Hello,

We build feeders, short conveyors and small indexing tables for packing lines. For these we need a servo motor with a gearhead in line with it, delivered as one tested unit. We expect to take 6,000 a year and aim to pay about 250 euros each.

The motor is rated 100 W at 3000 r/min. It runs from the amplifier we already use, which gives three-phase 105 V, 0.8 A continuous and 2.5 A peak. The reduction is nominally 20 to 1; 5% either way is fine. At the output we need 4 N m continuous and 14.7 N m peak. The shaft must bear 370 N across its middle and 450 N pushing inward. Backlash up to 60 arcmin does no harm. The amplifier reads a 17-bit serial encoder on 5 V and has a 3.6 V battery. Position, including whole turns, must survive a power cut. Our axes are horizontal, so nothing has to be held at rest.

Our machines have a 60 H7 bore and four M6 threads on a 75 mm circle. Our hubs need a 16 h6 shaft end, 25 mm long, with a 5 mm key and an M5 centre thread, its tip 60.5 mm ahead of the mounting face. Behind that face there is 180 mm, in an 80 mm square about the axis, leads apart. The mass limit is 2.2 kg.

Fitters must be able to change the motor without opening the gearhead. Our other mounts for this motor size use a 30 mm pilot and two M4 screws on a 46 mm circle, so please keep that pattern.

The air is up to 40 °C, with dust and splashes (IP44). The mounting plate may be only 6 mm aluminium. Nobody will regrease it.

I assume you have the usual machining, gear cutting, winding and heat treatment in house, and outside suppliers for castings, forgings, mouldings, sheet metal, extrusions and boards.

Regards

## Design

**What the loads ask for**

The motor gives 100 W at 3000 r/min, which is 0.32 N m. At a ratio near 20 and an assumed gear efficiency of 80%, a peak of 14.7 N m needs about 0.95 N m at the rotor. The radial load acts 48 mm ahead of the mounting face, because the hub must sit that far out. This lever sizes the output end. The price and the generous backlash point to plain spur teeth.

**Getting 20 to 1 in line**

A worm gear turns the corner, and offset spur gears need room to one side. A planetary gearhead stays on the axis. In one stage, though, the ring needs 19 times the sun's teeth. With the 40.8 mm ring that fits here, the sun would be 2.1 mm across, on an 8 mm motor shaft.

So there are two equal stages. The sun has 15 teeth, the planets 18 and the ring 51, at module 0.8. Each stage gives 1 + 51/15 = 4.4, and together they give 19.36. Because the stages are equal, one ring broached right through the gear case serves both. Stages with different rings could come closer to 20, but they would need a second broach, which the price does not favour.

At the peak each output planet loads its pin with 14.7 / (3 × 0.0134) = 365 N. The 5 mm pin is overhung by 5.55 mm to the middle of the planet, and bends at about 165 MPa. Needle sets run on hardened pins. The first carrier has no bearing; it floats on its teeth so that the planets share the load.

**Carrying the hub load**

Two 6003 bearings sit in the nose, their middles 15 mm apart. The load hangs 28.5 mm ahead of the front one, so the rear bearing takes 370 × 28.5 / 15 = 703 N and the front one 1,073 N. With a dynamic rating of about 6 kN, the front bearing's life is (6000 / 1073)³ = 175 million turns, or about 19,000 hours at 155 r/min. A wider spacing would lower both loads, but it would push the gears back and lengthen the unit.

The shaft bends at 370 × 28.5 / 482 mm³ = 22 MPa in its 17 mm seat. Inward thrust passes from a collar through the rear bearing to a 1.5 mm lip in the nose. A circlip holds the front bearing against pull.

The nose is grey iron. Aluminium would be lighter, but its 35 mm bearing seat would open by about 0.02 mm against a steel ring over a 60 K rise.

**A 100 W motor on the 46 mm circle**

The two M4 screws lead to a 40 mm square motor. A flute runs along two opposite corners, so a key reaches the screws from behind.

The rotor magnet is 20.4 mm across and 30 mm long, in a 21 mm bore, which leaves a 0.3 mm gap. Rated torque asks for 0.32 / (2 × 9.8 cm³) = 16 kPa of shear in the gap, which is ordinary for a magnet motor. Twelve coils are needle-wound on a stack of sixty 0.5 mm sheets.

Heat is the harder limit. At 11.5 ohm a phase and 0.71 A, the copper loses 3 × 0.71² × 11.5 = 17 W cold and about 24 W hot. A resin body alone would insulate the stack. I therefore mould the body round a turned aluminium jacket, and then shrink that jacket on the stack. The jacket centres stack and brackets, earths the stack and leads its heat to both ends. The coils are cast in filled resin, which lies against a solid front bracket. I estimate 130 °C in the winding in 40 °C air, against 155 °C for class F.

**Knowing the angle after a power cut**

An LED shines through a 23 mm glass disc onto a detector, 0.4 mm from the disc. A two-pole magnet on the same hub lets the board count whole turns on the battery. A circlip fixes the rear bearing, and a wave washer preloads the front one. When the rotor grows with heat between its bearings, the front one moves and the disc does not.

**How the pieces are made at 6,000 a year**

- **Nose and adapter** are sand cast with turned seats. Draft on the nose takes it from 50.5 mm to 49.5 mm.
- **Gear case** is turned from steel tube already quenched and tempered, so nothing distorts the teeth after broaching.
- **First carrier and second sun** are one sintered piece. A hobbed sun fixed to a turned plate would cost a part and a joint.
- **Planets and input sun** are hobbed and case hardened. Pins and shafts are turned and ground.
- **Brackets** are die cast, with drafted sides and turned seats.
- **Output carrier** is turned from C45 bar, with reamed pin holes and a broached keyway.
- **Jacket and disc hub** are turned from aluminium.
- **Laminations and planet plates** are stamped.
- **Body, insulators, outlet, encoder frame, cover and lid** are moulded. The body and frame are PPS, the others PBT. The two encoder gaskets are pressed from rubber.

The two circuit boards are FR4, etched and soldered. Bearings, seals, needle sets, magnets, the code disc, screws and plugs are bought.

**Leads, earth and seals**

Three phase leads are soldered to a ring board behind the coils. They leave through a potted outlet with the earth core, which loops back to a lug on the rear bracket's bare face. The encoder lead is clamped in a rubber bushing between cover and lid, with a service loop inside.

Lip seals close the gearhead at the output shaft and at the input sun's sleeve. Gaskets close the encoder, and liquid gasket the joints of nose, gear case and adapter.

**Assembly and changing the motor**

The output shaft goes into the nose from the front with its bearings, and circlip and seal follow it. Carrier, gear case, planets, grease and first carrier go on from behind, and four M3 screws through the adapter close the stack. The motor is built separately and tied by two long M3 screws. Its pointed sun then slides through the seal into mesh, and two M4 screws hold the motor. The same two screws release it, and the gearhead's own screws stay tight.

**Check against the brief**

- **100 W at 3000 r/min, within 0.8 A and 2.5 A:** to be tested; I expect 0.71 A and 2.2 A.
- **Ratio:** met, 19.36, which is 3.2% under 20, with 5% allowed.
- **4 N m continuous, 14.7 N m peak:** to be tested; calculated as 4.9 and 14.7 N m at 80% efficiency. At 2.2 A the peak has no margin; if the efficiency falls short, only the amplifier's last 0.3 A is left. The sun's two set screws on a flat must carry 0.95 N m, and their grip is still to be worked out.
- **370 N radial, 450 N inward:** met by calculation. With both at once the rear bearing sees about 0.56 × 703 + 1.4 × 450 = 1,020 N, nearly as much as the front one.
- **Backlash under 60 arcmin:** to be tested. The output stage gives 0.1 / 13.4 mm = 26 arcmin, the first stage adds 6 and needle play 5.
- **17-bit position, kept through a power cut:** to be tested with the amplifier.
- **Machine, hub and motor interfaces:** met: 60 h7 pilot, four 7 mm holes on 75 mm; 16 h6 shaft end, 25 mm long, 5 mm key, M5 centre, tip at 60.5 mm; 30 mm pilot, two M4 on 46 mm.
- **180 mm behind the face:** met, 159 mm.
- **80 mm square:** met; the power outlet comes nearest to its sides, 35.5 mm from the axis.
- **2.2 kg:** met, 1.9 kg.
- **Motor change without opening the gearhead:** met, as its screws stay tight; but the input seal's bore is open while the motor is off and must be kept clean.
- **IP44 and 40 °C air on a thin plate:** to be tested.
- **No regreasing:** to be tested; 7.5 g of grease goes in for life, and there is no fill plug.
- **One tested unit:** not shown yet; an end test of torque, current and backlash must be laid down.
- **250 euros:** not costed; prices for 6,000 a year are needed before release. The shared ring, spur teeth, sintered carrier and die-cast brackets serve it.

Three weak spots stay open. The winding has no heat sensor and relies on the amplifier's overload trip; please confirm that this trip suits the winding, or a sensor must go into the resin. The encoder board may reach about 100 °C, close to the 105 °C of its parts; its heat must be calculated, or parts rated higher chosen. The short bearing spacing nearly triples the hub load at the front bearing; if 19,000 hours are too few for you, it must grow into the 21 mm free behind.

design.py (build123d, millimetres) builds the pieces and their assembly, and ends with product, the parts list, where each made piece names the folder of its shop programs. Its other words: bodies: what moves as one, the first standing still; joins: how the copies of a body hold; joints: a tree, each at 0 in the pose drawn; couples: gears, screws, belts and cables; cables: drawn only; order: each copy with the way it comes from, and how far; show: about six seconds of the product at work; stands: false if it is held, hung or bolted down; mounted: what a wall, door or bench holds; planet: wheels on a carrier; in_place: wound, tied or threaded where it sits; carries: the load of its use; yearly: how many are made in a year; spec: the ratings, loads, sizes and flows of such a product; drives: what moves each axis; tools: tool points with their payload; tolerances: datums, sizes and fits that matter, by piece. Part 1 of 3:

FILE: design.py
"""100 W AC servo motor, 40 mm frame, with a two-stage planetary gearhead of 19.36 to 1 and an absolute encoder.

Each piece is built with its z along the shafts, toward the encoder. In the product that is +x, and x = 0 is the mounting face.
"""

from math import acos, cos, degrees, pi, radians, sin, tan

from build123d import *


LEAD_IN = 0.5  # chamfer of seats, spigots and shaft ends
EDGE = 0.3  # chamfer of small seats and plain edges
PRESS = 0.03  # a pin or key that is pressed into wrought steel is this much over its seat
SINTER_FIT = 0.018  # and a pin in sintered steel, which would crack: h6 in a ground hole, with retaining compound
BEARING_FIT = 0.006  # k5
SLIP = 0.02  # a spigot is this much under its seat
MOULD_DRAFT, MOULD_R = 0.5, 0.5
DEEP_DRAFT = 1.0
DIE_DRAFT, CORE_DRAFT = 2.0, 6.0  # of die castings: outside, and in cored pockets
RELIEF_W, RELIEF_DEPTH = 1, 0.2  # at ground shoulders
CLEAR = {2: 2.3, 2.2: 2.5, 2.5: 2.9, 3: 3.4, 4: 4.5}  # clearance holes, by screw
PITCH = {2: 0.4, 2.5: 0.45, 3: 0.5, 4: 0.7, 5: 0.8}

# Bearings, seals and circlips
OUTPUT_BEARING = (17, 35, 10)  # 6003: bore, outside, width
FRONT_BEARING = (8, 22, 7)  # 608
REAR_BEARING = (6, 19, 6)  # 626
OUTPUT_SEAL = (17, 35, 7)  # DIN 3760
INPUT_SEAL = (15, 26, 7)  # DIN 3760
NOSE_CLIP = (37, 1.5, 31)  # DIN 472 35: groove, thickness, inside
REAR_CLIP = (20, 1.0, 16)  # DIN 472 19
CLIP_PLAY = 0.1
WAVE_WASHER = (17, 21.6, 0.8)  # bore, outside, fitted height
WAVE_SQUEEZE = 0.3

# Nose
FLANGE, FLANGE_T, FLANGE_R = 65, 8, 2.5
FLANGE_CIRCLE, FLANGE_HOLE = 75, 7
PILOT_D, PILOT_L, PILOT_BAND = 60, 6.5, 0.03  # h7, for the machine's bore
PILOT_MEAN = PILOT_D - PILOT_BAND / 2
NOSE_D, NOSE_L, NOSE_R, NOSE_ROOT_R = 50.5, 34.5, 2.5, 3
NOSE_TIP_D = NOSE_D - 2 * (NOSE_L - PILOT_L) * tan(radians(DEEP_DRAFT))
NOSE_LIP_D, NOSE_LIP_Z, NOSE_LIP_T = 30, 0.5, 1.5  # the carrier clears the lip with the shaft pulled out against its circlip
CARRIER_ROOM_D, SEAL_SUNK = 41, 1
AXIS_HEIGHT = FLANGE / 2

# Gear case
CASE_D, CASE_L = 62, 25.5
SPIGOT_D, SPIGOT_L, RECESS_L = 47, 1.5, 1.6
CASE_SCREW, CASE_SCREW_L, CASE_SCREWS, CASE_SCREW_CIRCLE = 3, 40, 4, 53
CASE_WASHERS = [(5.6, 1.0)]  # captive on the screw: outside, thickness
CASE_THREAD_L, CASE_DRILL_L = 10.5, 12
DOWEL_D, DOWEL_L, DOWEL_ANGLE, DOWEL_HOLE_L = 3, 8, 45, 5
CASE_DOWEL_HOLE = 3.1  # the spigot centres the case, and the dowel only clocks it

# Gears
MODULE, PRESSURE_ANGLE, THINNING = 0.8, 20, 0.05
SUN_TEETH, PLANET_TEETH, RING_TEETH, PLANETS = 15, 18, 51, 3
SHIFT = 0.3  # of suns and ring
STAGE_RATIO = 1 + RING_TEETH / SUN_TEETH
SUN_TIP_D = MODULE * (SUN_TEETH + 2 + 2 * SHIFT)
PLANET_TIP_D = MODULE * (PLANET_TEETH + 2)
RING_TIP_D = 40
PIN_CIRCLE, PIN_D, PLANET_BORE = 26.85, 5, 8
FIRST_FACE, SECOND_FACE = 8, 10
NEEDLE_PLAY, PLANET_PLAY, CARRIER_FLOAT = 0.02, 0.1, 0.2
CARRIER_D, FIRST_CARRIER_T, SECOND_SUN_L = 39, 4, 11.8
OUTPUT_CARRIER_T, CARRIER_HUB_D, CARRIER_HUB_L, CARRIER_LAND_D, CARRIER_LAND_L = 5.5, 28, 2.5, 21, 0.5
THRUST_T, KEEPER_T, THRUST_BORE, THRUST_HOLE = 0.5, 1.5, 15, 5.1
FIRST_STAGE_L, SECOND_STAGE_L = (THRUST_T + face + KEEPER_T for face in (FIRST_FACE, SECOND_FACE))
FIRST_PIN_L, SECOND_PIN_L = FIRST_CARRIER_T + FIRST_STAGE_L, OUTPUT_CARRIER_T + SECOND_STAGE_L
GREASE_GAP = 0.5

# Output shaft
SHAFT_D, SHAFT_BAND, SHAFT_L, SHAFT_TIP = 16, 0.011, 25, 60.5  # h6; the tip's distance from the mounting face
SHAFT_MEAN = SHAFT_D - SHAFT_BAND / 2
COLLAR_D, COLLAR_L, SHOULDER_EDGE = 20, 5, 0.2
CENTRE_SCREW, CENTRE_THREAD_L, CENTRE_DRILL_L, CENTRE_MOUTH_D = 5, 12.5, 15.5, 8.1  # DIN 332-2 DS M5
STUB_D, STUB_FIT, STUB_L = 14, 0.03, CARRIER_HUB_L + OUTPUT_CARRIER_T  # r6 in H7
SEAT_LIMITS, STUB_LIMITS = (0.001, 0.009), (0.023, 0.034)  # k5 and r6, over the nominal size
SEAT_END = SHAFT_TIP + NOSE_LIP_Z
COLLAR_END = SEAT_END - OUTPUT_BEARING[2]
COLLAR_START = COLLAR_END - COLLAR_L
OUTPUT_SHAFT_L = SEAT_END + STUB_L
SEAT_SHORT = 0.2  # the rear seat ends inside its bearing, so that the carrier bears on the ring
KEY, KEYWAY_DEPTH, HUB_KEYWAY_DEPTH = 5, 3, 2.3  # DIN 6885
OUTPUT_KEY_L, OUTPUT_KEY_START, CARRIER_KEY_L = 20, 2.5, 8
KEYWAY_W = KEY - PRESS  # P9
CLIP_GROOVE_Z = COLLAR_START - OUTPUT_BEARING[2] - SHAFT_TIP

# Adapter
ADAPTER_L, DISC_T, PLATE_T, PLATE_CORNER = 29, 4.5, 6, 1.5
NECK_D, NECK_ROOT_D, NECK_ROOT_L, NECK_R, NECK_BLEND_R = 37, 38, 4, 2, 3
THROAT_D, SEAL_SEAT_Z, PILOT_SEAT_L = 22, 12, 3

# Input sun
SUN_FACE, SUN_NECK_D, SUN_NECK_END, SUN_L = 8.5, 10.2, 19, 36.8
SUN_LEAD, POINT_CIRCLE, POINT_DEPTH = 1.5, 13, 2.5
SLEEVE_END_D, SLEEVE_END_L, SLEEVE_BORE_L = 11.5, 1.5, 15.8
SET_SCREW, SET_SCREW_L = 3, 4
SET_SCREW_ZS = (SUN_L - 4, SUN_L - 8.5)

# Motor frame
FRAME, FRAME_R, FRONT_R, FLUTE_R = 40, 1.5, 2.5, 9
MOTOR_PILOT_D, MOTOR_PILOT_L = 30, 2.5  # h7
MOTOR_SCREW, MOTOR_SCREW_L, MOTOR_SCREW_CIRCLE, FLUTE_ANGLE = 4, 12, 46, 135
MOTOR_WASHERS = [(7, 1.2)]
FRONT_T, BODY_L, REAR_T = 5, 45, 6
BODY_GROW = 0.2  # at the parting; the draft takes it off again
JACKET_D, JACKET_BORE, JACKET_FRONT_BORE, JACKET_WINDOW_R, LINING_T = 36.6, 35, 34.4, 2, 1
BRACKET_SPIGOT_L, BRACKET_SPIGOT_BORE = 1.5, 32
PEG, PEG_D, PEG_L, PEG_HOLE_L, PEG_PLAY = (17, 11.5), 2, 2.5, 3, 0.05
TIE_SCREW, TIE_L, TIE_AT, TIE_HEAD_D, TIE_HEAD_L, TIE_CHANNEL_D = 3, 55, 15.75, 6, 3.2, 4.8
FRONT_LIP_D = 17
FRONT_SEAT_Z = FRONT_T + BRACKET_SPIGOT_L - FRONT_BEARING[2]
FRONT_LIP_Z = FRONT_SEAT_Z - WAVE_WASHER[2]
REAR_LIP_D, REAR_LIP_T, REAR_HUB_D, PLATEAU_Z = 15, 1.5, 23, 8.5
RIM_INSET, RIM_T, SPOKE_W, RIM_END, PLATEAU_PADS = 2.0, 1.5, 4.8, 12, [(58, 88), (148, 192), (270, 352)]
KIDNEY_CIRCLE, KIDNEY_W, KIDNEY_ARCS, KIDNEY_DEPTH = 27.5, 3.6, [(5, 45), (100, 135)], 3
EARTH_SCREW, EARTH_SCREW_L, EARTH_ANGLE, EARTH_SLOT_W, EARTH_SLOT_ARC, EARTH_BEND_R = 4, 8, 292, 4.4, (204, 232), 6
EARTH_WASHERS, SEALANT_L = [(7.6, 1.0)], 5
LUG_D, LUG_T, LUG_L, LUG_BARREL, LUG_TURN = 8, 0.8, 12, (3.2, 5), 168  # DIN 46234 4-1

# Stator
TEETH, CORE_FIT, CORE_BORE, SHEET_T, SHEETS, CORE_START = 12, 0.05, 21, 0.5, 60, 5.5
CORE_D, CORE_L = JACKET_BORE + CORE_FIT, SHEETS * SHEET_T  # the jacket is shrunk on, and still grips when hot
TOOTH_W, SHOE_W, SHOE_AT, TOOTH_AT, YOKE_AT, SLOT_R = 2.4, 4, 11, 11.4, 15.5, 0.25
NOTCH_ANGLES, NOTCH_R, NOTCH_PLAY, INSULATOR_LUG_L = (60, 120, 240, 300), 1.25, 0.05, 1.5
INSULATOR_D, INSULATOR_T, INSULATOR_H, FENCE_T, FENCE_H = 34.2, 0.8, 3.7, 0.8, 2.5
TERMINAL_CIRCLE, TERMINAL_D, TERMINAL_L, TERMINAL_KEY_ANGLE, TERMINAL_HOLE = 32.5, 0.5, 4.5, 8, 0.6
WRAP_ROOM_W, WRAP_ROOM_H, COIL_WIRE_D = 2.4, 1.3, 0.25
LINER_T, LINER_LIP, LINER_L, COIL_INSET, NEEDLE_WAY = 0.125, 1.2, CORE_L + 2 * INSULATOR_T, 0.15, 1
RING_BOARD_D, RING_BOARD_BORE, RING_BOARD_T, PAD_CIRCLE = 34.6, 21.6, 0.8, 26.4
RESIN_GAP = 0.5  # to the rear bracket

# Rotor
MAGNET_D, MAGNET_BORE, BOND = 20.4, 15, 0.05
MAGNET_LAND_L, GLUE_DEPTH = 4, 0.15
ROTOR_TIP, FLAT_DEPTH, FLAT_L = 15.5, 0.7, 13
ROTOR_FRONT_D, ROTOR_STOP_D, ROTOR_STOP_L, ROTOR_REAR_D, ROTOR_TAIL_L = 11, 17, 1.5, 9, 14
ROTOR_SEAT_START = ROTOR_TIP + FRONT_SEAT_Z
ROTOR_SEAT_END = ROTOR_SEAT_START + FRONT_BEARING[2]
ROTOR_CORE_START = ROTOR_TIP + FRONT_T + CORE_START
ROTOR_REAR_SEAT = ROTOR_TIP + FRONT_T + BODY_L
ROTOR_L = ROTOR_REAR_SEAT + REAR_BEARING[2] + ROTOR_TAIL_L
TAIL_FLAT_DEPTH, TAIL_FLAT_L = 0.5, 8

# Power outlet
OUTLET_W, OUTLET_H, OUTLET_L, OUTLET_WALL, OUTLET_AT = 10, 18, 12.5, 1.5, 39
OUTLET_STEP, OUTLET_STEP_L, OUTLET_NECK, OUTLET_NECK_L = 0.4, 1, 0.6, 2
PAD_OUT, PAD_H, PAD_LIP, PAD_LIP_L = 23, 22, 0.3, 1.2
WINDOW_W, WINDOW_H, LIP_T, LIP_L, LIP_PLAY = 6.4, 16.2, 0.8, 2, 0.2
CORE_WIRE_D, WIRE_PITCH, WIRE_HOLE = 2, 3.8, 2.1

# Encoder
HUB_D, HUB_BARREL_D, HUB_L, HUB_SCREW_L, HUB_SCREW_Z = 9, 11, 9.5, 3, 3
HUB_FLANGE_D, HUB_FLANGE_T, HUB_FLANGE_Z = 15, 1.3, 7.5
CODE_DISC_D, CODE_DISC_T, DISC_GAP, TRACK_R, TRACK_ANGLE = 23, 1, 0.4, 10, 45
TURN_MAGNET_D, TURN_MAGNET_T = 13, 1
POST_CIRCLE, POST_ANGLES, POST_D, POST_H = 29, (75, 180, 320), 4.5, 14.5
BOARD_DOWEL_D, BOARD_DOWEL_L, BOARD_DOWEL_ANGLE, BOARD_DOWEL_IN, BOARD_DOWEL_HOLE_L = 2, 20, 160, 3.5, 4.5
FLOOR_D, FLOOR_T, FLOOR_BORE = 33, 1.5, 12
TOWER_D, TOWER_H, LED_D, LED_Z, LED_L, LED_SLOT_W = 6.6, 6, 4, 4, 3.5, 2.4
BOARD_SCREW, BOARD_SCREW_L, BOARD_THREAD_L, BOARD_DRILL_L = 2, 20, 5, 6.2
BOARD_T, BOARD_INSET, BOARD_NOTCH_D = 1.6, 2.6, 4
DETECTOR, LED_PAD_ANGLES = (5, 5, 2.6), (17, 25)
SOCKET, SOCKET_AT = (4.5, 10, 4.4), -9.1

# Encoder cover and lid
COVER_L, COVER_GROW, COVER_WALL, COVER_WEB_T, COVER_POCKET = 38.5, 0.2, 2, 1.5, 1.5
COVER_SEAT_Z = COVER_L - COVER_POCKET
COVER_INNER = FRAME / 2 + COVER_GROW - COVER_L * tan(radians(MOULD_DRAFT)) - COVER_WALL
REBATE_INSET, REBATE_L = 0.65, 0.8
GASKET_INSET, GASKET_W, GASKET_T = 0.75, 0.8, 1.0
COVER_SCREW, COVER_SCREW_L, COVER_SCREW_AT, COVER_RECESS_D, RECESS_WALL = 2.5, 40, (11.5, 15.5), 6.6, 1.3
COVER_WASHERS = [(6, 0.5), (4.8, 0.8)]  # plain and spring
PILLAR_D, PILLAR_Z, SCREW_RING_CORD, SCREW_RING_SEAT = 5.6, 25, 1, (4.2, 1.2)
SEAL_RAMP_L, SEAL_W, SEAL_REBATE_W = 6, 0.9, 1.05
BOSS_OUT, BOSS_H, BOSS_WALL, BOSS_ROOT_Z, BOSS_TIP_Z, BOSS_FLOOR_Z, BOSS_R = 28, 20, 1.8, 23, 25.7, 27.2, 0.6
CABLE_D, CABLE_Z, CRADLE_D, WIRING_OPENING = 7, 33.7, 8.4, -4
BUSHING_D, BUSHING_FLANGE_D, BUSHING_NOSE_L, BUSHING_FLANGE_L, BUSHING_FLANGE_H = 8.7, 9.4, 1.4, 1.4, 13
LID_T, LID_INSET, LID_RIM_T, LID_RIM_L, LID_PLAY = 1.5, 1, 1.2, 1.2, 0.2
LID_STEP, LID_STEP_AT = 0.5, -17
CLAMP_L = COVER_L - CABLE_Z
FOOT_OUT, FOOT_H, FOOT_L = 27.3, 4.5, 3
LID_SCREW, LID_SCREW_L, LID_PILOT_D, LID_POST_D, LID_HEAD_D, LID_HEAD_L = 2.2, 9.5, 1.7, 5, 4.6, 1.9
CLAMP_SCREWS, FAR_SCREW, LID_BOSS_D = [(-21.8, 6.8), (-21.8, -6.8)], (11.5, 0), 7
LID_SCREW_END = COVER_L + LID_T - LID_HEAD_L - LID_SCREW_L - 0.7

# Blank labels
LABEL_T = 0.1
RATING_LABEL, RATING_LABEL_AT = (29.5, 25), (15.5, 5)
TYPE_LABEL_W, TYPE_LABEL_ARC, TYPE_LABEL_START, TYPE_LABEL_AT = 11, 95, 121, 1.5

# Stations along x
X_NOSE_BEARINGS = (CLIP_GROOVE_Z, COLLAR_END - SHAFT_TIP)
X_SECOND_STAGE = NOSE_LIP_Z + STUB_L
X_FIRST_CARRIER = X_SECOND_STAGE + SECOND_STAGE_L + PLANET_PLAY + CARRIER_FLOAT
X_FIRST_STAGE = X_FIRST_CARRIER + FIRST_CARRIER_T
X_ADAPTER = FLANGE_T + CASE_L
X_MOTOR = X_ADAPTER + ADAPTER_L
X_BODY = X_MOTOR + FRONT_T
X_CORE = X_BODY + CORE_START
X_RING_BOARD = X_CORE + CORE_L + INSULATOR_H
X_WIRES = X_RING_BOARD + RING_BOARD_T + CORE_WIRE_D / 2
X_OUTLET = X_BODY + OUTLET_AT
X_REAR = X_BODY + BODY_L
X_COVER = X_REAR + REAR_T
X_ENCODER = X_REAR + PLATEAU_Z
X_BOARD = X_ENCODER + POST_H
X_HUB = X_BOARD - DETECTOR[2] - DISC_GAP - CODE_DISC_T - HUB_FLANGE_Z
X_CABLE = X_COVER + CABLE_Z
X_LID = X_COVER + COVER_L


def polar(radius, angle):
    return radius * cos(radians(angle)), radius * sin(radians(angle))


def ring_of(circle, count, start=0):
    return [polar(circle / 2, start + 360 * k / count) for k in range(count)]


def lean(length, draft=MOULD_DRAFT):
    return length * tan(radians(draft))


PINS = ring_of(PIN_CIRCLE, PLANETS, 180 / PLANETS)
SUN_GAPS = ring_of(POINT_CIRCLE, SUN_TEETH, 180 / SUN_TEETH)
CASE_HOLES = ring_of(CASE_SCREW_CIRCLE, CASE_SCREWS)
FLANGE_HOLES = ring_of(FLANGE_CIRCLE, 4, 45)
DOWEL = polar(CASE_SCREW_CIRCLE / 2, DOWEL_ANGLE)
MOTOR_HOLES = ring_of(MOTOR_SCREW_CIRCLE, 2, FLUTE_ANGLE)
TIES = [(TIE_AT, TIE_AT), (-TIE_AT, -TIE_AT)]
COVER_HOLES = [COVER_SCREW_AT, (-COVER_SCREW_AT[0], -COVER_SCREW_AT[1])]
POST_HOLES = [polar(POST_CIRCLE / 2, angle) for angle in POST_ANGLES]
BOARD_DOWELS = ring_of(POST_CIRCLE, 2, BOARD_DOWEL_ANGLE)
EARTH = polar(KIDNEY_CIRCLE / 2, EARTH_ANGLE)
TRACK = polar(TRACK_R, TRACK_ANGLE)
NOTCHES = [polar(JACKET_BORE / 2, angle) for angle in NOTCH_ANGLES]
TERMINALS = [*ring_of(TERMINAL_CIRCLE, TEETH), polar(TERMINAL_CIRCLE / 2, TERMINAL_KEY_ANGLE)]  # the last only keys the board
LED_PADS = [polar(POST_CIRCLE / 2 + 1, angle) for angle in LED_PAD_ANGLES]
LID_HOLES = [*CLAMP_SCREWS, FAR_SCREW]
WIRE_HEIGHTS = [WIRE_PITCH * (1.5 - k) for k in range(4)]
PHASE_PADS = [(-((PAD_CIRCLE / 2) ** 2 - height**2) ** 0.5, height) for height in WIRE_HEIGHTS[:3]]
# Along, across and up: the earth core leaves its lug's barrel, goes down the rear bracket's slot, and turns out through the jacket's window
EARTH_WAY = [(X_ENCODER + LUG_BARREL[0] / 2, *(at + by for at, by in zip(EARTH, polar(LUG_L, LUG_TURN)))),
             (X_WIRES + EARTH_BEND_R, EARTH_BEND_R - JACKET_BORE / 2, WIRE_HEIGHTS[3]), (X_WIRES, -JACKET_BORE / 2, WIRE_HEIGHTS[3])]
UP = (Align.CENTER, Align.CENTER, Align.MIN)


def half_section(*corners):
    """The sketch of a turned shape, from its corners (diameter, z) or (diameter, z, chamfer); a negative chamfer is a radius."""
    with BuildSketch(Plane.XZ) as section:
        with BuildLine():
            Polyline([(d / 2, z) for d, z, *_ in corners], close=True)
        make_face()
        for d, z, size in (corner for corner in corners if len(corner) == 3):
            vertex = section.vertices().sort_by_distance((d / 2, z, 0))[0]
            chamfer(vertex, size) if size > 0 else fillet(vertex, -size)
    return section.sketch


def frame_outline(grow=0.0, z=0.0):
    """The motor's section: a square with a key flute at two corners, larger all round by grow."""
    with BuildSketch(Plane.XY.offset(z)) as outline:
        RectangleRounded(FRAME + 2 * grow, FRAME + 2 * grow, max(FRAME_R + grow, 0.5))
        with Locations((-FRAME / 2, FRAME / 2), (FRAME / 2, -FRAME / 2)):
            Circle(FLUTE_R - grow, mode=Mode.SUBTRACT)
    return outline.sketch


def involute_flank(teeth, shift, thinning, inner, outer, steps=5):
    """Radius and angle from the tooth's middle, at points from the inner radius to the outer."""
    pitch, alpha = MODULE * teeth / 2, radians(PRESSURE_ANGLE)
    base = pitch * cos(alpha)
    half = (MODULE * (pi / 2 + 2 * shift * tan(alpha)) - thinning) / (2 * pitch) + tan(alpha) - alpha
    first, last = (tan(acos(base / max(radius, base))) for radius in (inner, outer))
    rolls = [first + (last - first) * k / (steps - 1) for k in range(steps)]
    return [(radius := base * (1 + roll**2) ** 0.5, degrees(half - roll + acos(base / radius))) for roll in rolls]


def gear_outline(teeth, shift=0.0, thinning=THINNING, root_d=None, tip_d=None, turn=0.0):
    """Involute teeth, the first on +x unless turned."""
    root = (root_d or MODULE * (teeth - 2.5 + 2 * shift)) / 2
    tip = (tip_d or MODULE * (teeth + 2 + 2 * shift)) / 2
    flank, step = involute_flank(teeth, shift, thinning, root, tip), 360 / teeth
    (foot_r, foot), (_, crest) = flank[0], flank[-1]
    with BuildSketch() as outline:
        with BuildLine():
            for middle in (turn + k * step for k in range(teeth)):
                for side in (-1, 1):
                    Spline([polar(radius, middle + side * angle) for radius, angle in flank])
                    if foot_r > root + 0.01:
                        Line(polar(root, middle + side * foot), polar(foot_r, middle + side * foot))
                ThreePointArc(polar(tip, middle - crest), polar(tip, middle), polar(tip, middle + crest))
                ThreePointArc(polar(root, middle + foot), polar(root, middle + step / 2), polar(root, middle + step - foot))
        make_face()
    return outline.sketch


def drilled(d, depth, point_d=None):
    """The sketch of a blind hole that goes down from z = 0 and ends in a drill's point."""
    return half_section((0, 0), (d, 0), (d, -depth), (0, -depth - 0.3 * (point_d or d)))


def relief(d, shoulder, side):
    """The sketch of a groove in a ground seat, on that side of its shoulder."""
    return half_section((d - 2 * RELIEF_DEPTH, shoulder), (d + 1, shoulder), (d + 1, shoulder + side * RELIEF_W), (d - 2 * RELIEF_DEPTH, shoulder + side * RELIEF_W))


def blind_hole(d, depth, thread=None, thread_depth=0):
    """A drilled hole from z = 0 downward, with its thread at the major diameter."""
    with BuildPart() as hole:
        revolve(drilled(d, depth), Axis.Z)
        if thread:
            Cylinder(thread / 2, thread_depth, align=(Align.CENTER, Align.CENTER, Align.MAX))
    return hole.part


def tapped_hole(thread, thread_depth, depth):
    return blind_hole(thread - PITCH[thread], depth, thread, thread_depth)


# ---------------------------------------------------------------- gearhead


def make_nose():
    bore, (groove_d, clip_t, _) = OUTPUT_BEARING[1], NOSE_CLIP
    groove_start, recess = CLIP_GROOVE_Z - clip_t - CLIP_PLAY, FLANGE_T - RECESS_L
    with BuildPart() as nose:
        with BuildSketch():
            RectangleRounded(FLANGE, FLANGE, FLANGE_R)
            with Locations(FLANGE_HOLES):
                Circle(FLANGE_HOLE / 2, mode=Mode.SUBTRACT)
        extrude(amount=FLANGE_T)
        revolve(half_section((0, 0), (PILOT_MEAN, 0), (PILOT_MEAN, -PILOT_L, LEAD_IN), (NOSE_D, -PILOT_L, -NOSE_ROOT_R),
                             (NOSE_TIP_D, -NOSE_L, -NOSE_R), (0, -NOSE_L)), Axis.Z)
        # Seal and bearing seat, circlip groove, lip, carrier room and the recess for the case
        revolve(half_section((0, -NOSE_L), (bore + 2 * LEAD_IN, -NOSE_L), (bore, -NOSE_L + LEAD_IN),
                             (bore, groove_start), (groove_d, groove_start), (groove_d, CLIP_GROOVE_Z), (bore, CLIP_GROOVE_Z),
                             (bore, NOSE_LIP_Z), (NOSE_LIP_D, NOSE_LIP_Z), (NOSE_LIP_D, NOSE_LIP_Z + NOSE_LIP_T),
                             (CARRIER_ROOM_D, NOSE_LIP_Z + NOSE_LIP_T), (CARRIER_ROOM_D, recess), (SPIGOT_D, recess),
                             (SPIGOT_D, FLANGE_T - EDGE), (SPIGOT_D + 2 * EDGE, FLANGE_T), (0, FLANGE_T)), Axis.Z, mode=Mode.SUBTRACT)
        with Locations([(x, y, FLANGE_T) for x, y in CASE_HOLES]):
            add(tapped_hole(CASE_SCREW, CASE_THREAD_L, CASE_DRILL_L), mode=Mode.SUBTRACT)
        with Locations((*DOWEL, FLANGE_T)):
            add(blind_hole(DOWEL_D, DOWEL_HOLE_L), mode=Mode.SUBTRACT)
    return nose.part


RING_SPACES = dict(teeth=RING_TEETH, shift=SHIFT, thinning=-THINNING, root_d=RING_TIP_D - 0.2,
                   tip_d=MODULE * (RING_TEETH + 2.5 + 2 * SHIFT), turn=180 / RING_TEETH)


def make_gear_case():
    spigot, end = SPIGOT_D - SLIP, CASE_L + SPIGOT_L
    with BuildPart() as case:
        revolve(half_section((RING_TIP_D, -SPIGOT_L, LEAD_IN), (spigot, -SPIGOT_L, EDGE), (spigot, 0), (CASE_D, 0, EDGE),
                             (CASE_D, CASE_L, EDGE), (spigot, CASE_L), (spigot, end, EDGE), (RING_TIP_D, end, LEAD_IN)), Axis.Z)
        # One ring of teeth serves both stages
        extrude(gear_outline(**RING_SPACES), 2 * CASE_L, dir=(0, 0, 1), both=True, mode=Mode.SUBTRACT)
        with Locations(CASE_HOLES):
            Hole(CLEAR[CASE_SCREW] / 2)
        with Locations(Location((*DOWEL, 0), (180, 0, 0))):
            add(blind_hole(CASE_DOWEL_HOLE, DOWEL_HOLE_L), mode=Mode.SUBTRACT)
    return case.part


def neck_blend(end):
    """The sketch of the neck's end, which blends into the back of the plate and runs out at its sides."""
    plate_z = ADAPTER_L - PLATE_T
    start = plate_z - NECK_BLEND_R - 1
    return half_section((0, start), (NECK_D, start), (NECK_D, plate_z, -NECK_BLEND_R), (2 * FRAME, plate_z), (2 * FRAME, end), (0, end))


def make_adapter():
    plate_z, root_end, pilot_z = ADAPTER_L - PLATE_T, DISC_T + NECK_ROOT_L, ADAPTER_L - PILOT_SEAT_L
    with BuildPart() as adapter:
        revolve(half_section((0, 0), (CASE_D, 0, EDGE), (CASE_D, DISC_T, LEAD_IN), (NECK_ROOT_D, DISC_T, -NECK_R), (NECK_ROOT_D, root_end),
                             (NECK_D, root_end + LEAD_IN), (NECK_D, plate_z), (0, plate_z)), Axis.Z)
        with BuildPart():
            with BuildSketch(Plane.XY.offset(root_end)) as square:
                Rectangle(FRAME, FRAME)
                chamfer(square.vertices(), PLATE_CORNER)
            extrude(amount=ADAPTER_L - root_end)
            revolve(neck_blend(ADAPTER_L), Axis.Z, mode=Mode.INTERSECT)
        with Locations([(x, y, ADAPTER_L) for x, y in MOTOR_HOLES]):
            Hole(MOTOR_SCREW / 2, PLATE_T + NECK_BLEND_R)
        # Recess for the case, throat, seal seat and the seat of the motor's pilot
        revolve(half_section((0, 0), (SPIGOT_D + 2 * EDGE, 0), (SPIGOT_D, EDGE), (SPIGOT_D, RECESS_L), (THROAT_D, RECESS_L, LEAD_IN),
                             (THROAT_D, SEAL_SEAT_Z), (INPUT_SEAL[1], SEAL_SEAT_Z), (INPUT_SEAL[1], pilot_z, LEAD_IN), (MOTOR_PILOT_D, pilot_z),
                             (MOTOR_PILOT_D, ADAPTER_L - LEAD_IN), (MOTOR_PILOT_D + 2 * LEAD_IN, ADAPTER_L), (0, ADAPTER_L)), Axis.Z, mode=Mode.SUBTRACT)
        with Locations(CASE_HOLES):
            Cylinder(CLEAR[CASE_SCREW] / 2, DISC_T, align=UP, mode=Mode.SUBTRACT)
    return adapter.part


OUTPUT_RELIEFS = [(SHAFT_D, SHAFT_L, -1), (OUTPUT_BEARING[0], COLLAR_START, -1), (OUTPUT_BEARING[0], COLLAR_END, 1), (STUB_D, SEAT_END - SEAT_SHORT, 1)]


def make_output_shaft():
    end, seat, stub = SHAFT_MEAN, OUTPUT_BEARING[0] + BEARING_FIT, STUB_D + STUB_FIT
    with BuildPart() as shaft:
        # A hub stops on the square shoulder, ahead of nose and seal
        revolve(half_section((0, 0), (end, 0, LEAD_IN), (end, SHAFT_L), (seat, SHAFT_L, SHOULDER_EDGE), (seat, COLLAR_START), (COLLAR_D, COLLAR_START, EDGE),
                             (COLLAR_D, COLLAR_END, EDGE), (seat, COLLAR_END), (seat, SEAT_END - SEAT_SHORT, EDGE), (stub, SEAT_END - SEAT_SHORT),
                             (stub, OUTPUT_SHAFT_L, LEAD_IN), (0, OUTPUT_SHAFT_L)), Axis.Z)
        for groove in OUTPUT_RELIEFS:
            revolve(relief(*groove), Axis.Z, mode=Mode.SUBTRACT)
        # The tapped centre draws a hub on and keeps it there
        with Locations(Rot(180, 0, 0)):
            add(tapped_hole(CENTRE_SCREW, CENTRE_THREAD_L, CENTRE_DRILL_L), mode=Mode.SUBTRACT)
        Cone(CENTRE_MOUTH_D / 2, 0, CENTRE_MOUTH_D / 2 / tan(radians(30)), align=UP, mode=Mode.SUBTRACT)
        # Keyways to DIN 6885, the carrier's open at the end
        for d, start, length in ((SHAFT_D, OUTPUT_KEY_START, OUTPUT_KEY_L), (STUB_D, OUTPUT_SHAFT_L - CARRIER_KEY_L, 2 * CARRIER_KEY_L)):
            with BuildSketch(Plane((d / 2 - KEYWAY_DEPTH, 0, start + length / 2), x_dir=(0, 0, 1), z_dir=(1, 0, 0))):
                SlotOverall(length, KEYWAY_W)
            extrude(amount=KEY, mode=Mode.SUBTRACT)
    return shaft.part


def make_output_carrier():
    with BuildPart() as carrier:
        # Only the land touches the bearing, on its inner ring
        revolve(half_section((STUB_D, 0, LEAD_IN), (CARRIER_LAND_D, 0), (CARRIER_LAND_D, CARRIER_LAND_L), (CARRIER_HUB_D, CARRIER_LAND_L, EDGE),
                             (CARRIER_HUB_D, CARRIER_HUB_L), (CARRIER_D, CARRIER_HUB_L, EDGE), (CARRIER_D, STUB_L, EDGE), (STUB_D, STUB_L, EDGE)), Axis.Z)
        Box(STUB_D / 2 + HUB_KEYWAY_DEPTH, KEY, STUB_L, align=(Align.MIN, Align.CENTER, Align.MIN), mode=Mode.SUBTRACT)
        with Locations([(x, y, STUB_L) for x, y in PINS]):
            CounterSinkHole((PIN_D - PRESS) / 2, PIN_D / 2 + EDGE, counter_sink_angle=90)
    return carrier.part


def make_first_carrier():
    """The plate carries the first planets; its front is the sun of the second stage."""
    with BuildPart() as carrier:
        Cylinder(CARRIER_D / 2, FIRST_CARRIER_T, align=UP)
        with Locations([(x, y, FIRST_CARRIER_T) for x, y in PINS]):
            CounterSinkHole((PIN_D - SINTER_FIT) / 2, PIN_D / 2 + EDGE, counter_sink_angle=90)
        extrude(gear_outline(SUN_TEETH, SHIFT), SECOND_SUN_L, dir=(0, 0, -1))
    return carrier.part


def planet(face):
    with BuildPart() as gear:
        extrude(gear_outline(PLANET_TEETH), face, dir=(0, 0, 1))
        revolve(half_section((PLANET_BORE, 0, EDGE), (PLANET_TIP_D + 1, 0, 0.5 + EDGE), (PLANET_TIP_D + 1, face, 0.5 + EDGE), (PLANET_BORE, face, EDGE)),
                Axis.Z, mode=Mode.INTERSECT)
    return gear.part


def make_first_planet():
    return planet(FIRST_FACE)


def make_second_planet():
    return planet(SECOND_FACE)


def pin(d, length):
    with BuildPart() as rod:
        revolve(half_section((0, 0), (d, 0, EDGE), (d, length, EDGE), (0, length)), Axis.Z)
    return rod.part


def make_first_pin():
    return pin(PIN_D, FIRST_PIN_L)


def make_second_pin():
    return pin(PIN_D, SECOND_PIN_L)


def planet_plate(thickness):
    with BuildPart() as plate:
        with BuildSketch():
            Circle(CARRIER_D / 2)
            Circle(THRUST_BORE / 2, mode=Mode.SUBTRACT)
            with Locations(PINS):
                Circle(THRUST_HOLE / 2, mode=Mode.SUBTRACT)
        extrude(amount=thickness)
    return plate.part


def make_thrust_plate():
    return planet_plate(THRUST_T)


def make_keeper_plate():
    """Behind the planets; thicker than all the stages' end play, so that it stays on its pins."""
    return planet_plate(KEEPER_T)


def make_grease(face):  # as it is dosed between two planets
    with BuildPart() as grease:
        with BuildSketch():
            Circle(RING_TIP_D / 2 - GREASE_GAP)
            Polygon((0, 0), polar(RING_TIP_D, -180 / PLANETS), polar(RING_TIP_D, 180 / PLANETS), align=None, mode=Mode.INTERSECT)
            Circle(SUN_TIP_D / 2 + GREASE_GAP, mode=Mode.SUBTRACT)
            with Locations(PINS):
                Circle(PLANET_TIP_D / 2 + GREASE_GAP, mode=Mode.SUBTRACT)
        extrude(amount=face)
    return grease.part


def make_input_sun():
    sleeve, sleeve_end = INPUT_SEAL[0], SUN_L - SLEEVE_END_L
    with BuildPart() as sun:
        extrude(gear_outline(SUN_TEETH, SHIFT), SUN_FACE, dir=(0, 0, 1))
        # A long chamfer and pointed tooth ends lead it in between the planets
        revolve(half_section((0, 0), (SUN_TIP_D + 1, 0, 0.5 + SUN_LEAD), (SUN_TIP_D + 1, SUN_FACE), (0, SUN_FACE)), Axis.Z, mode=Mode.INTERSECT)
        with Locations(SUN_GAPS):
            Cone(POINT_DEPTH, 0, POINT_DEPTH, align=UP, mode=Mode.SUBTRACT)
        # The neck lets the hob run out; the seal runs on the sleeve
        revolve(half_section((0, SUN_FACE), (SUN_NECK_D, SUN_FACE), (SUN_NECK_D, SUN_NECK_END, -LEAD_IN), (sleeve, SUN_NECK_END, 1), (sleeve, sleeve_end, EDGE),
                             (SLEEVE_END_D, sleeve_end), (SLEEVE_END_D, SUN_L, EDGE), (0, SUN_L)), Axis.Z)
        with Locations((0, 0, SUN_L)):
            add(blind_hole(FRONT_BEARING[0], SLEEVE_BORE_L), mode=Mode.SUBTRACT)
        chamfer(sun.edges().filter_by(GeomType.CIRCLE).group_by(Axis.Z)[-1].sort_by(SortBy.RADIUS)[0], EDGE)
        with Locations([Location((0, 0, z), (0, 90, 0)) for z in SET_SCREW_ZS]):
            Cylinder(SET_SCREW / 2, sleeve, align=UP, mode=Mode.SUBTRACT)
    return sun.part


# ---------------------------------------------------------------- motor


def make_front_bracket():
    """Solid behind its flange, so that its whole face takes heat from the coils' resin."""
    pilot, spigot, end, seat = MOTOR_PILOT_D - SLIP, JACKET_FRONT_BORE - SLIP, FRONT_T + BRACKET_SPIGOT_L, FRONT_BEARING[1] + SLIP
    with BuildPart() as bracket:
        with BuildSketch():
            RectangleRounded(FRAME + 2 * BODY_GROW, FRAME + 2 * BODY_GROW, FRONT_R)
        extrude(amount=FRONT_T, taper=DIE_DRAFT)
        revolve(half_section((0, -MOTOR_PILOT_L), (pilot, -MOTOR_PILOT_L, LEAD_IN), (pilot, 0), (0, 0)), Axis.Z)
        # Spigot, bearing seat and lip
        revolve(half_section((0, FRONT_T), (spigot, FRONT_T), (spigot, end, EDGE), (0, end)), Axis.Z)
        revolve(half_section((0, -MOTOR_PILOT_L), (FRONT_LIP_D, -MOTOR_PILOT_L), (FRONT_LIP_D, FRONT_LIP_Z), (seat, FRONT_LIP_Z), (seat, end - EDGE),
                             (seat + 2 * EDGE, end), (0, end)), Axis.Z, mode=Mode.SUBTRACT)
        with Locations(MOTOR_HOLES):
            Hole(CLEAR[MOTOR_SCREW] / 2)
        with Locations([Location((x, y, 0), (180, 0, 0)) for x, y in TIES]):
            CounterBoreHole(CLEAR[TIE_SCREW] / 2, TIE_HEAD_D / 2, TIE_HEAD_L)
    return bracket.part


def round_slot(*side):
    """The corners round a slot that lies about +x, from those of one side, given along and across their tooth and ending on the yoke."""
    half = 180 / TEETH
    corners = [tuple(Vector(*corner).rotate(Axis.Z, -half))[:2] for corner in side]
    return [*corners, (side[-1][0] / cos(radians(half)), 0), *((x, -y) for x, y in reversed(corners))]


SLOT_CORNERS = round_slot((CORE_BORE / 2 - 1, SHOE_W / 2), (SHOE_AT, SHOE_W / 2), (TOOTH_AT, TOOTH_W / 2), (YOKE_AT, TOOTH_W / 2))
LINER_CORNERS = round_slot((TOOTH_AT + LINER_T / 2, TOOTH_W / 2 + LINER_LIP), (TOOTH_AT + LINER_T / 2, (TOOTH_W + LINER_T) / 2),
                           (YOKE_AT - LINER_T / 2, (TOOTH_W + LINER_T) / 2))  # in the middle of the film


def core_section():
    """Twelve slots on ten poles, with shoes of this width, keep the cogging under 2% of the rated torque. The notches take the insulators' lugs."""
    with BuildSketch() as slot:
        with BuildLine():
            mouth = FilletPolyline(SLOT_CORNERS, radius=SLOT_R)
            Line(mouth @ 1, mouth @ 0)
        make_face()
    with BuildSketch() as section:
        Circle(CORE_D / 2)
        Circle(CORE_BORE / 2, mode=Mode.SUBTRACT)
        with Locations(NOTCHES):
            Circle(NOTCH_R, mode=Mode.SUBTRACT)
        with PolarLocations(0, TEETH, 180 / TEETH):
            add(slot.sketch, mode=Mode.SUBTRACT)
    return section.sketch


def make_lamination():
    with BuildPart() as sheet:
        extrude(core_section(), SHEET_T)
    return sheet.part


def make_slot_liner():
    """Creased film between coils and iron. It stands past the stack, level with the insulators' arms."""
    with BuildPart() as liner:
        with BuildSketch():
            with BuildLine():
                FilletPolyline(LINER_CORNERS, radius=SLOT_R - LINER_T / 2)
            trace(line_width=LINER_T)
        extrude(amount=LINER_L, dir=(0, 0, 1))
    return liner.part


def make_insulator():
    with BuildPart() as insulator:
        with BuildSketch():
            Circle(INSULATOR_D / 2)
            RegularPolygon(YOKE_AT, TEETH, major_radius=False, rotation=180 / TEETH, mode=Mode.SUBTRACT)
        extrude(amount=INSULATOR_H)
        with BuildSketch():
            with PolarLocations((TOOTH_AT + YOKE_AT) / 2, TEETH):
                Rectangle(YOKE_AT - TOOTH_AT, TOOTH_W)
        extrude(amount=INSULATOR_T)
        with BuildSketch():
            with PolarLocations(TOOTH_AT - FENCE_T / 2, TEETH):
                Rectangle(FENCE_T, SHOE_W)
        extrude(amount=FENCE_H)
        # Lugs in the stack's notches hold the arms over the teeth
        with BuildSketch():
            with Locations(NOTCHES):
                Circle(NOTCH_R - NOTCH_PLAY)
            Circle(INSULATOR_D / 2, mode=Mode.INTERSECT)
        extrude(amount=-INSULATOR_LUG_L)
        # Behind each tooth the wall is open for a coil's end and its terminal pin
        with BuildSketch(Plane.XY.offset(INSULATOR_H)):
            with PolarLocations(TERMINAL_CIRCLE / 2, TEETH):
                Rectangle(INSULATOR_D - 2 * YOKE_AT, WRAP_ROOM_W)
        extrude(amount=-WRAP_ROOM_H, mode=Mode.SUBTRACT)
        with Locations([(x, y, INSULATOR_T) for x, y in TERMINALS]):
            Cylinder(TERMINAL_D / 2, INSULATOR_H, align=UP, mode=Mode.SUBTRACT)
    return insulator.part


def coil_hull(inset):
    """Round the tooth on +x, so far from shoe and yoke; between two coils the winding needle passes."""
    with BuildPart() as hull:
        for radius in (TOOTH_AT + inset, YOKE_AT - inset):
            half = radius * tan(pi / TEETH) - NEEDLE_WAY / 2
            build = half - TOOTH_W / 2
            with BuildSketch(Plane.YZ.offset(radius)):
                RectangleRounded(2 * half, LINER_L + 2 * build, build)
        loft(ruled=True)
        # The wire's end, wrapped on its pin
        with Locations((TERMINAL_CIRCLE / 2, 0, CORE_L / 2 + INSULATOR_H - WRAP_ROOM_H + 0.5)):
            Cylinder(TERMINAL_D / 2 + COIL_WIRE_D, 3 * COIL_WIRE_D)
            Box(TERMINAL_CIRCLE / 2 - YOKE_AT + 0.5, COIL_WIRE_D, COIL_WIRE_D, align=(Align.MAX, Align.CENTER, Align.CENTER))
    return hull.part


def make_coil():  # the room that its turns fill, without the wire that crosses to the other coil of its pair
    with BuildPart() as coil:
        add(coil_hull(COIL_INSET))
        Box(CORE_D, TOOTH_W + 2 * LINER_T, LINER_L, mode=Mode.SUBTRACT)
        with Locations(TERMINALS[0]):
            Hole((TERMINAL_D + BOND) / 2)
    return coil.part


def ring_board_outline():
    with BuildSketch() as outline:
        Circle(RING_BOARD_D / 2)
        Circle(RING_BOARD_BORE / 2, mode=Mode.SUBTRACT)
    return outline.sketch


def make_connection_board():
    with BuildPart() as board:
        extrude(ring_board_outline(), RING_BOARD_T)
        with Locations(TERMINALS):
            Hole(TERMINAL_HOLE / 2)
    return board.part


def make_coil_potting():
    """Cast under vacuum in the jacket, which stands front down on a plate with a mandrel of the stack's bore; the mandrel is drawn out to the front.

    A step on the plate forms the front face, which lies on the front bracket through a film of paste. The free surface, at the rear, covers board and joints.
    """
    front, rear, wires = BRACKET_SPIGOT_L + BOND - CORE_START, X_REAR - BRACKET_SPIGOT_L - RESIN_GAP - X_CORE, X_WIRES - X_CORE
    with BuildPart() as resin:
        with Locations((0, 0, -CORE_START)):
            add(body_window())
        split(bisect_by=Plane.YZ.offset(-FRAME / 2))
        revolve(half_section((CORE_BORE, front, 1), (JACKET_FRONT_BORE, front), (JACKET_FRONT_BORE, 0), (JACKET_BORE, 0), (JACKET_BORE, rear), (CORE_BORE, rear)), Axis.Z)
        extrude(core_section(), CORE_L, mode=Mode.SUBTRACT)
        with Locations(Rot(180, 0, 0), Pos(0, 0, CORE_L)):
            add(make_insulator(), mode=Mode.SUBTRACT)
        with Locations((0, 0, -INSULATOR_T)), PolarLocations(0, TEETH, 180 / TEETH):
            add(make_slot_liner(), mode=Mode.SUBTRACT)
        with Locations((0, 0, CORE_L / 2)), PolarLocations(0, TEETH):
            add(coil_hull(0), mode=Mode.SUBTRACT)
        extrude(Plane.XY.offset(CORE_L + INSULATOR_H) * ring_board_outline(), RING_BOARD_T, mode=Mode.SUBTRACT)
        with Locations([(x, y, CORE_L + INSULATOR_T) for x, y in TERMINALS]):
            Cylinder(TERMINAL_D / 2, TERMINAL_L, align=UP, mode=Mode.SUBTRACT)
        # The three phases run to their pads, and the earth core turns to the rear
        for x, height in (*PHASE_PADS, (-JACKET_BORE / 2, WIRE_HEIGHTS[3])):
            with Locations(Location((-FRAME / 2, height, wires), (0, 90, 0))):
                Cylinder(WIRE_HOLE / 2, FRAME / 2 + x, align=UP, mode=Mode.SUBTRACT)
        with BuildSketch(Plane.YZ.offset(-JACKET_BORE / 2)):
            with Locations((WIRE_HEIGHTS[3], wires)):
                Circle(WIRE_HOLE / 2)
        revolve(axis=Axis((-JACKET_BORE / 2, 0, wires + EARTH_BEND_R), (0, -1, 0)), revolution_arc=90, mode=Mode.SUBTRACT)
    return resin.part


def jacket_window():
    with BuildPart() as window:
        with BuildSketch(Plane.YZ):
            with Locations((0, OUTLET_AT)):
                RectangleRounded(WINDOW_H + 2 * LINING_T, WINDOW_W + 2 * LINING_T, JACKET_WINDOW_R)
        extrude(amount=-JACKET_D)
    return window.part


def make_stator_jacket():
    """The metal inside the resin body. Its bore centres the stack and both brackets; it earths the stack, takes its heat to the brackets, and bears the ties' load."""
    with BuildPart() as jacket:
        revolve(half_section((JACKET_FRONT_BORE, 0, EDGE), (JACKET_D, 0), (JACKET_D, BODY_L), (JACKET_BORE, BODY_L, EDGE), (JACKET_BORE, CORE_START),
                             (JACKET_FRONT_BORE, CORE_START)), Axis.Z)
        add(jacket_window(), mode=Mode.SUBTRACT)
    return jacket.part


def body_skin():
    """The stator body's outside, with the pad for the power outlet and the lip at its rear."""
    pad_z = OUTLET_AT - OUTLET_W / 2
    with BuildPart() as skin:
        loft([frame_outline(BODY_GROW - lean(BODY_L)), frame_outline(BODY_GROW, BODY_L)], ruled=True)
        with BuildSketch(Plane.XY.offset(BODY_L)):
            with Locations((-PAD_OUT, 0)):
                Rectangle(PAD_OUT - JACKET_BORE / 2, PAD_H, align=(Align.MIN, Align.CENTER))
        extrude(amount=pad_z - BODY_L, taper=MOULD_DRAFT)
        with BuildSketch(Plane.XY.offset(BODY_L)):
            with Locations((-PAD_OUT - PAD_LIP, 0)):
                Rectangle(PAD_OUT + PAD_LIP - JACKET_BORE / 2, PAD_H + 2 * PAD_LIP, align=(Align.MIN, Align.CENTER))
        extrude(amount=-PAD_LIP_L)
    return skin.part


def tie_channel():
    """Cored from both ends."""
    return half_section((0, 0), (TIE_CHANNEL_D, 0), (TIE_CHANNEL_D - 2 * lean(BODY_L / 2), BODY_L / 2), (TIE_CHANNEL_D, BODY_L), (0, BODY_L))


def body_window(beyond=0.0):
    """Through the pad and the wall, and so far beyond them outside."""
    with BuildPart() as window:
        with BuildSketch(Plane.YZ.offset(-PAD_OUT)) as mouth:
            with Locations((0, OUTLET_AT)):
                RectangleRounded(WINDOW_H, WINDOW_W, 0.5)
        extrude(amount=PAD_OUT - YOKE_AT + 1, taper=MOULD_DRAFT)
        if beyond:
            extrude(mouth.sketch, -beyond)
    return window.part

def make_stator_body():
    with BuildPart() as channel:
        revolve(tie_channel(), Axis.Z)
    with BuildPart() as body:
        add(body_skin())
        # The resin lines the jacket's window and so keys into it; a peg clocks the rear bracket
        with BuildPart(mode=Mode.SUBTRACT):
            Cylinder(JACKET_D / 2, BODY_L, align=UP)
            add(jacket_window(), mode=Mode.SUBTRACT)
            Cylinder(JACKET_BORE / 2, BODY_L, align=UP)
        with Locations((*PEG, BODY_L - PEG_L)):
            add(pin(PEG_D - PEG_PLAY, 2 * PEG_L))
        with Locations(TIES):
            add(channel.part, mode=Mode.SUBTRACT)
        add(body_window(), mode=Mode.SUBTRACT)
    return body.part


OUTLET_ROOM_H = WINDOW_H - 2 * (LIP_T + LIP_PLAY)


def outlet_room():
    with BuildPart() as room:
        with BuildSketch():
            RectangleRounded(OUTLET_W - 2 * OUTLET_WALL, OUTLET_ROOM_H, MOULD_R)
        extrude(amount=OUTLET_L - OUTLET_WALL, taper=MOULD_DRAFT)
        fillet(room.edges().group_by(Axis.Z)[-1], EDGE)
    return room.part


def make_power_outlet():
    """Its z points away from the motor, its x along the shafts."""
    shoulder = OUTLET_L - OUTLET_STEP_L
    with BuildPart() as outlet:
        with BuildSketch():
            RectangleRounded(OUTLET_W - 2 * OUTLET_NECK, OUTLET_H - 2 * OUTLET_NECK, 0.6)
        extrude(amount=OUTLET_NECK_L)
        with BuildSketch(Plane.XY.offset(OUTLET_NECK_L)):
            RectangleRounded(OUTLET_W, OUTLET_H, 0.6)
        extrude(amount=shoulder - OUTLET_NECK_L, taper=MOULD_DRAFT)
        with BuildSketch(Plane.XY.offset(shoulder)):
            RectangleRounded(OUTLET_W - 2 * OUTLET_STEP, OUTLET_H - 2 * OUTLET_STEP, 0.6)
        extrude(amount=OUTLET_STEP_L)
        add(outlet_room(), mode=Mode.SUBTRACT)
        # Two lips find the body's window
        with BuildSketch():
            with GridLocations(0, OUTLET_ROOM_H + LIP_T, 1, 2):
                Rectangle(WINDOW_W - 2 * LIP_T, LIP_T)
        extrude(amount=-LIP_L)
        with Locations([(0, height) for height in WIRE_HEIGHTS]):
            Hole(WIRE_HOLE / 2)
    return outlet.part


def make_lead_potting():
    """Fills outlet and window round the four cores: it seals them, takes their pull and keys the outlet to the body."""
    inner, aside = FRAME / 2 - PAD_OUT, X_WIRES - X_OUTLET
    with BuildPart() as core:
        with BuildLine():
            Spline((aside, 0, inner), (0, 0, OUTLET_L - 1), tangents=((0, 0, 1), (0, 0, 1)))
        with BuildSketch(Plane.XY.offset(inner)):
            with Locations((aside, 0)):
                Circle(WIRE_HOLE / 2)
        sweep()
    with BuildPart() as resin:
        with BuildSketch():
            RectangleRounded(WINDOW_W, WINDOW_H, MOULD_R)
        extrude(amount=inner, taper=MOULD_DRAFT)
        add(make_power_outlet(), mode=Mode.SUBTRACT)
        add(outlet_room())
        with Locations([(0, height) for height in WIRE_HEIGHTS]):
            add(core.part, mode=Mode.SUBTRACT)
    return resin.part


ROTOR_RELIEFS = [(FRONT_BEARING[0], ROTOR_SEAT_END, -1), (MAGNET_BORE, ROTOR_CORE_START, 1), (REAR_BEARING[0], ROTOR_REAR_SEAT, 1)]
GLUE_D, GLUE_START, GLUE_END = MAGNET_BORE - 2 * GLUE_DEPTH, ROTOR_CORE_START + MAGNET_LAND_L, ROTOR_CORE_START + CORE_L - MAGNET_LAND_L


def make_rotor_shaft():
    front, rear, core_end = FRONT_BEARING[0], REAR_BEARING[0], ROTOR_CORE_START + CORE_L
    stop, tail = ROTOR_CORE_START - ROTOR_STOP_L, ROTOR_L - ROTOR_TAIL_L
    with BuildPart() as shaft:
        revolve(half_section((0, 0), (front - SLIP / 2, 0, LEAD_IN), (front - SLIP / 2, ROTOR_SEAT_START), (front + BEARING_FIT, ROTOR_SEAT_START),
                             (front + BEARING_FIT, ROTOR_SEAT_END), (ROTOR_FRONT_D, ROTOR_SEAT_END, EDGE), (ROTOR_FRONT_D, stop), (ROTOR_STOP_D, stop, EDGE),
                             (ROTOR_STOP_D, ROTOR_CORE_START), (MAGNET_BORE - BOND, ROTOR_CORE_START), (MAGNET_BORE - BOND, core_end, LEAD_IN),
                             (ROTOR_REAR_D, core_end, -LEAD_IN), (ROTOR_REAR_D, ROTOR_REAR_SEAT, EDGE), (rear + BEARING_FIT, ROTOR_REAR_SEAT), (rear + BEARING_FIT, tail),
                             (rear - SLIP / 2, tail), (rear - SLIP / 2, ROTOR_L, EDGE), (0, ROTOR_L)), Axis.Z)
        for groove in ROTOR_RELIEFS:
            revolve(relief(*groove), Axis.Z, mode=Mode.SUBTRACT)
        # Two lands centre the magnet; between them a thick film of elastic glue takes up the steel's growth with heat
        revolve(half_section((GLUE_D, GLUE_START), (MAGNET_D, GLUE_START), (MAGNET_D, GLUE_END), (GLUE_D, GLUE_END)), Axis.Z, mode=Mode.SUBTRACT)
        # Flats for the set screws of sun and disc hub; the rotor is held by the latter to be magnetised
        for radius, start, length in ((front / 2 - FLAT_DEPTH, 0, FLAT_L), (rear / 2 - TAIL_FLAT_DEPTH, ROTOR_L - TAIL_FLAT_L, TAIL_FLAT_L)):
            with Locations((radius, 0, start)):
                Box(front, front, length, align=(Align.MIN, Align.CENTER, Align.MIN), mode=Mode.SUBTRACT)
    return shaft.part


def rear_plateau():
    """Hub, pads for the encoder's posts and dowels and the earth lug, spokes to the cover's screws, and the rim that guides the cover."""
    with BuildSketch() as plateau:
        add(frame_outline(-RIM_INSET))
        add(frame_outline(-RIM_INSET - RIM_T), mode=Mode.SUBTRACT)
        for start, end in PLATEAU_PADS:
            Polygon((0, 0), polar(FRAME, start), polar(FRAME, end), align=None)
        add(frame_outline(-RIM_INSET), mode=Mode.INTERSECT)
        for turn in (0, 180):
            with Locations(Rot(0, 0, turn) * Pos(COVER_SCREW_AT[0], RIM_END)):
                Rectangle(FRAME, FRAME, align=Align.MIN, mode=Mode.SUBTRACT)
        Circle(REAR_HUB_D / 2)
        for x, y in COVER_HOLES:
            SlotCenterPoint((0.75 * x, 0.75 * y), (x, y), SPOKE_W)
    return plateau.sketch


def kidneys(width, *arcs):
    """Slots on the circle between the rear bracket's hub and spigot, each from one angle to another."""
    with BuildSketch() as slots:
        for start, end in arcs:
            with BuildLine(mode=Mode.PRIVATE) as path:
                CenterArc((0, 0), KIDNEY_CIRCLE / 2, start, end - start)
            SlotArc(path.wire(), width)
    return slots.sketch


def earth_slot(stock=0.0):
    """The earth core passes here with its lug crimped on, so the bracket goes on and comes off over it."""
    with BuildPart() as slot:
        extrude(kidneys(EARTH_SLOT_W, EARTH_SLOT_ARC), PLATEAU_Z + stock, dir=(0, 0, 1), taper=DIE_DRAFT)
    return slot.part


def rear_blank(stock=0.0):
    """The rear bracket without its bores, with any stock on the plateau."""
    spigot = JACKET_BORE - SLIP
    with BuildPart() as blank:
        loft([frame_outline(BODY_GROW / 2), frame_outline(BODY_GROW / 2 - lean(REAR_T, DIE_DRAFT), REAR_T)], ruled=True)
        # Plateau, spigot, hub, cored pockets and slot
        extrude(Plane.XY.offset(REAR_T) * rear_plateau(), PLATEAU_Z - REAR_T + stock)
        fillet(blank.edges(Select.LAST).group_by(Axis.Z)[0], MOULD_R)
        revolve(half_section((BRACKET_SPIGOT_BORE, 0), (spigot, 0), (spigot, -BRACKET_SPIGOT_L, EDGE), (BRACKET_SPIGOT_BORE + EDGE, -BRACKET_SPIGOT_L)), Axis.Z)
        revolve(half_section((0, 0), (REAR_HUB_D, 0), (REAR_HUB_D - EDGE, -REAR_LIP_T), (0, -REAR_LIP_T)), Axis.Z)
        extrude(kidneys(KIDNEY_W, *KIDNEY_ARCS), KIDNEY_DEPTH, dir=(0, 0, 1), taper=CORE_DRAFT, mode=Mode.SUBTRACT)
        fillet(blank.edges(Select.LAST).group_by(Axis.Z)[-1], MOULD_R)
        add(earth_slot(stock), mode=Mode.SUBTRACT)
    return blank.part


def make_rear_bracket():
    seat, (groove_d, clip_t, _) = REAR_BEARING[1], REAR_CLIP
    groove_end = REAR_BEARING[2] + clip_t + CLIP_PLAY
    with BuildPart() as bracket:
        add(rear_blank())
        # Lip, bearing seat, circlip groove and holes
        revolve(half_section((0, -REAR_LIP_T), (REAR_LIP_D, -REAR_LIP_T), (REAR_LIP_D, 0), (seat, 0), (seat, REAR_BEARING[2]), (groove_d, REAR_BEARING[2]),
                             (groove_d, groove_end), (seat, groove_end), (seat, PLATEAU_Z - EDGE), (seat + 2 * EDGE, PLATEAU_Z), (0, PLATEAU_Z)), Axis.Z, mode=Mode.SUBTRACT)
        for holes, d in ((TIES, TIE_SCREW), (COVER_HOLES, COVER_SCREW), ([EARTH], EARTH_SCREW)):
            with Locations(holes):
                Hole(d / 2)
        with Locations([(x, y, PLATEAU_Z) for x, y in POST_HOLES]):
            add(tapped_hole(BOARD_SCREW, BOARD_THREAD_L, BOARD_DRILL_L), mode=Mode.SUBTRACT)
        with Locations([(x, y, PLATEAU_Z) for x, y in BOARD_DOWELS]):
            add(blind_hole(BOARD_DOWEL_D, BOARD_DOWEL_HOLE_L), mode=Mode.SUBTRACT)
        with Locations(Location((*PEG, 0), (180, 0, 0))):
            add(blind_hole(PEG_D, PEG_HOLE_L), mode=Mode.SUBTRACT)
    return bracket.part


def make_slot_sealant():
    """It holds the earth core clear of the slot's walls, and keeps dust from the optics."""
    start, end = (Vector(x, y, along - X_REAR) for along, x, y in EARTH_WAY[:2])
    with BuildPart() as core:
        with BuildLine():
            Spline(start, end, tangents=((*polar(1, LUG_TURN), 0), (0, 0, -1)))
            Line(end, end - Vector(0, 0, EARTH_BEND_R))
        with BuildSketch(Plane.XY.offset(end.Z - EARTH_BEND_R)):
            with Locations((end.X, end.Y)):
                Circle(WIRE_HOLE / 2 + 0.1)
        sweep()
    with BuildPart() as sealant:
        add(earth_slot())
        split(bisect_by=Plane.XY.offset(SEALANT_L), keep=Keep.BOTTOM)
        add(core.part, mode=Mode.SUBTRACT)
    return sealant.part
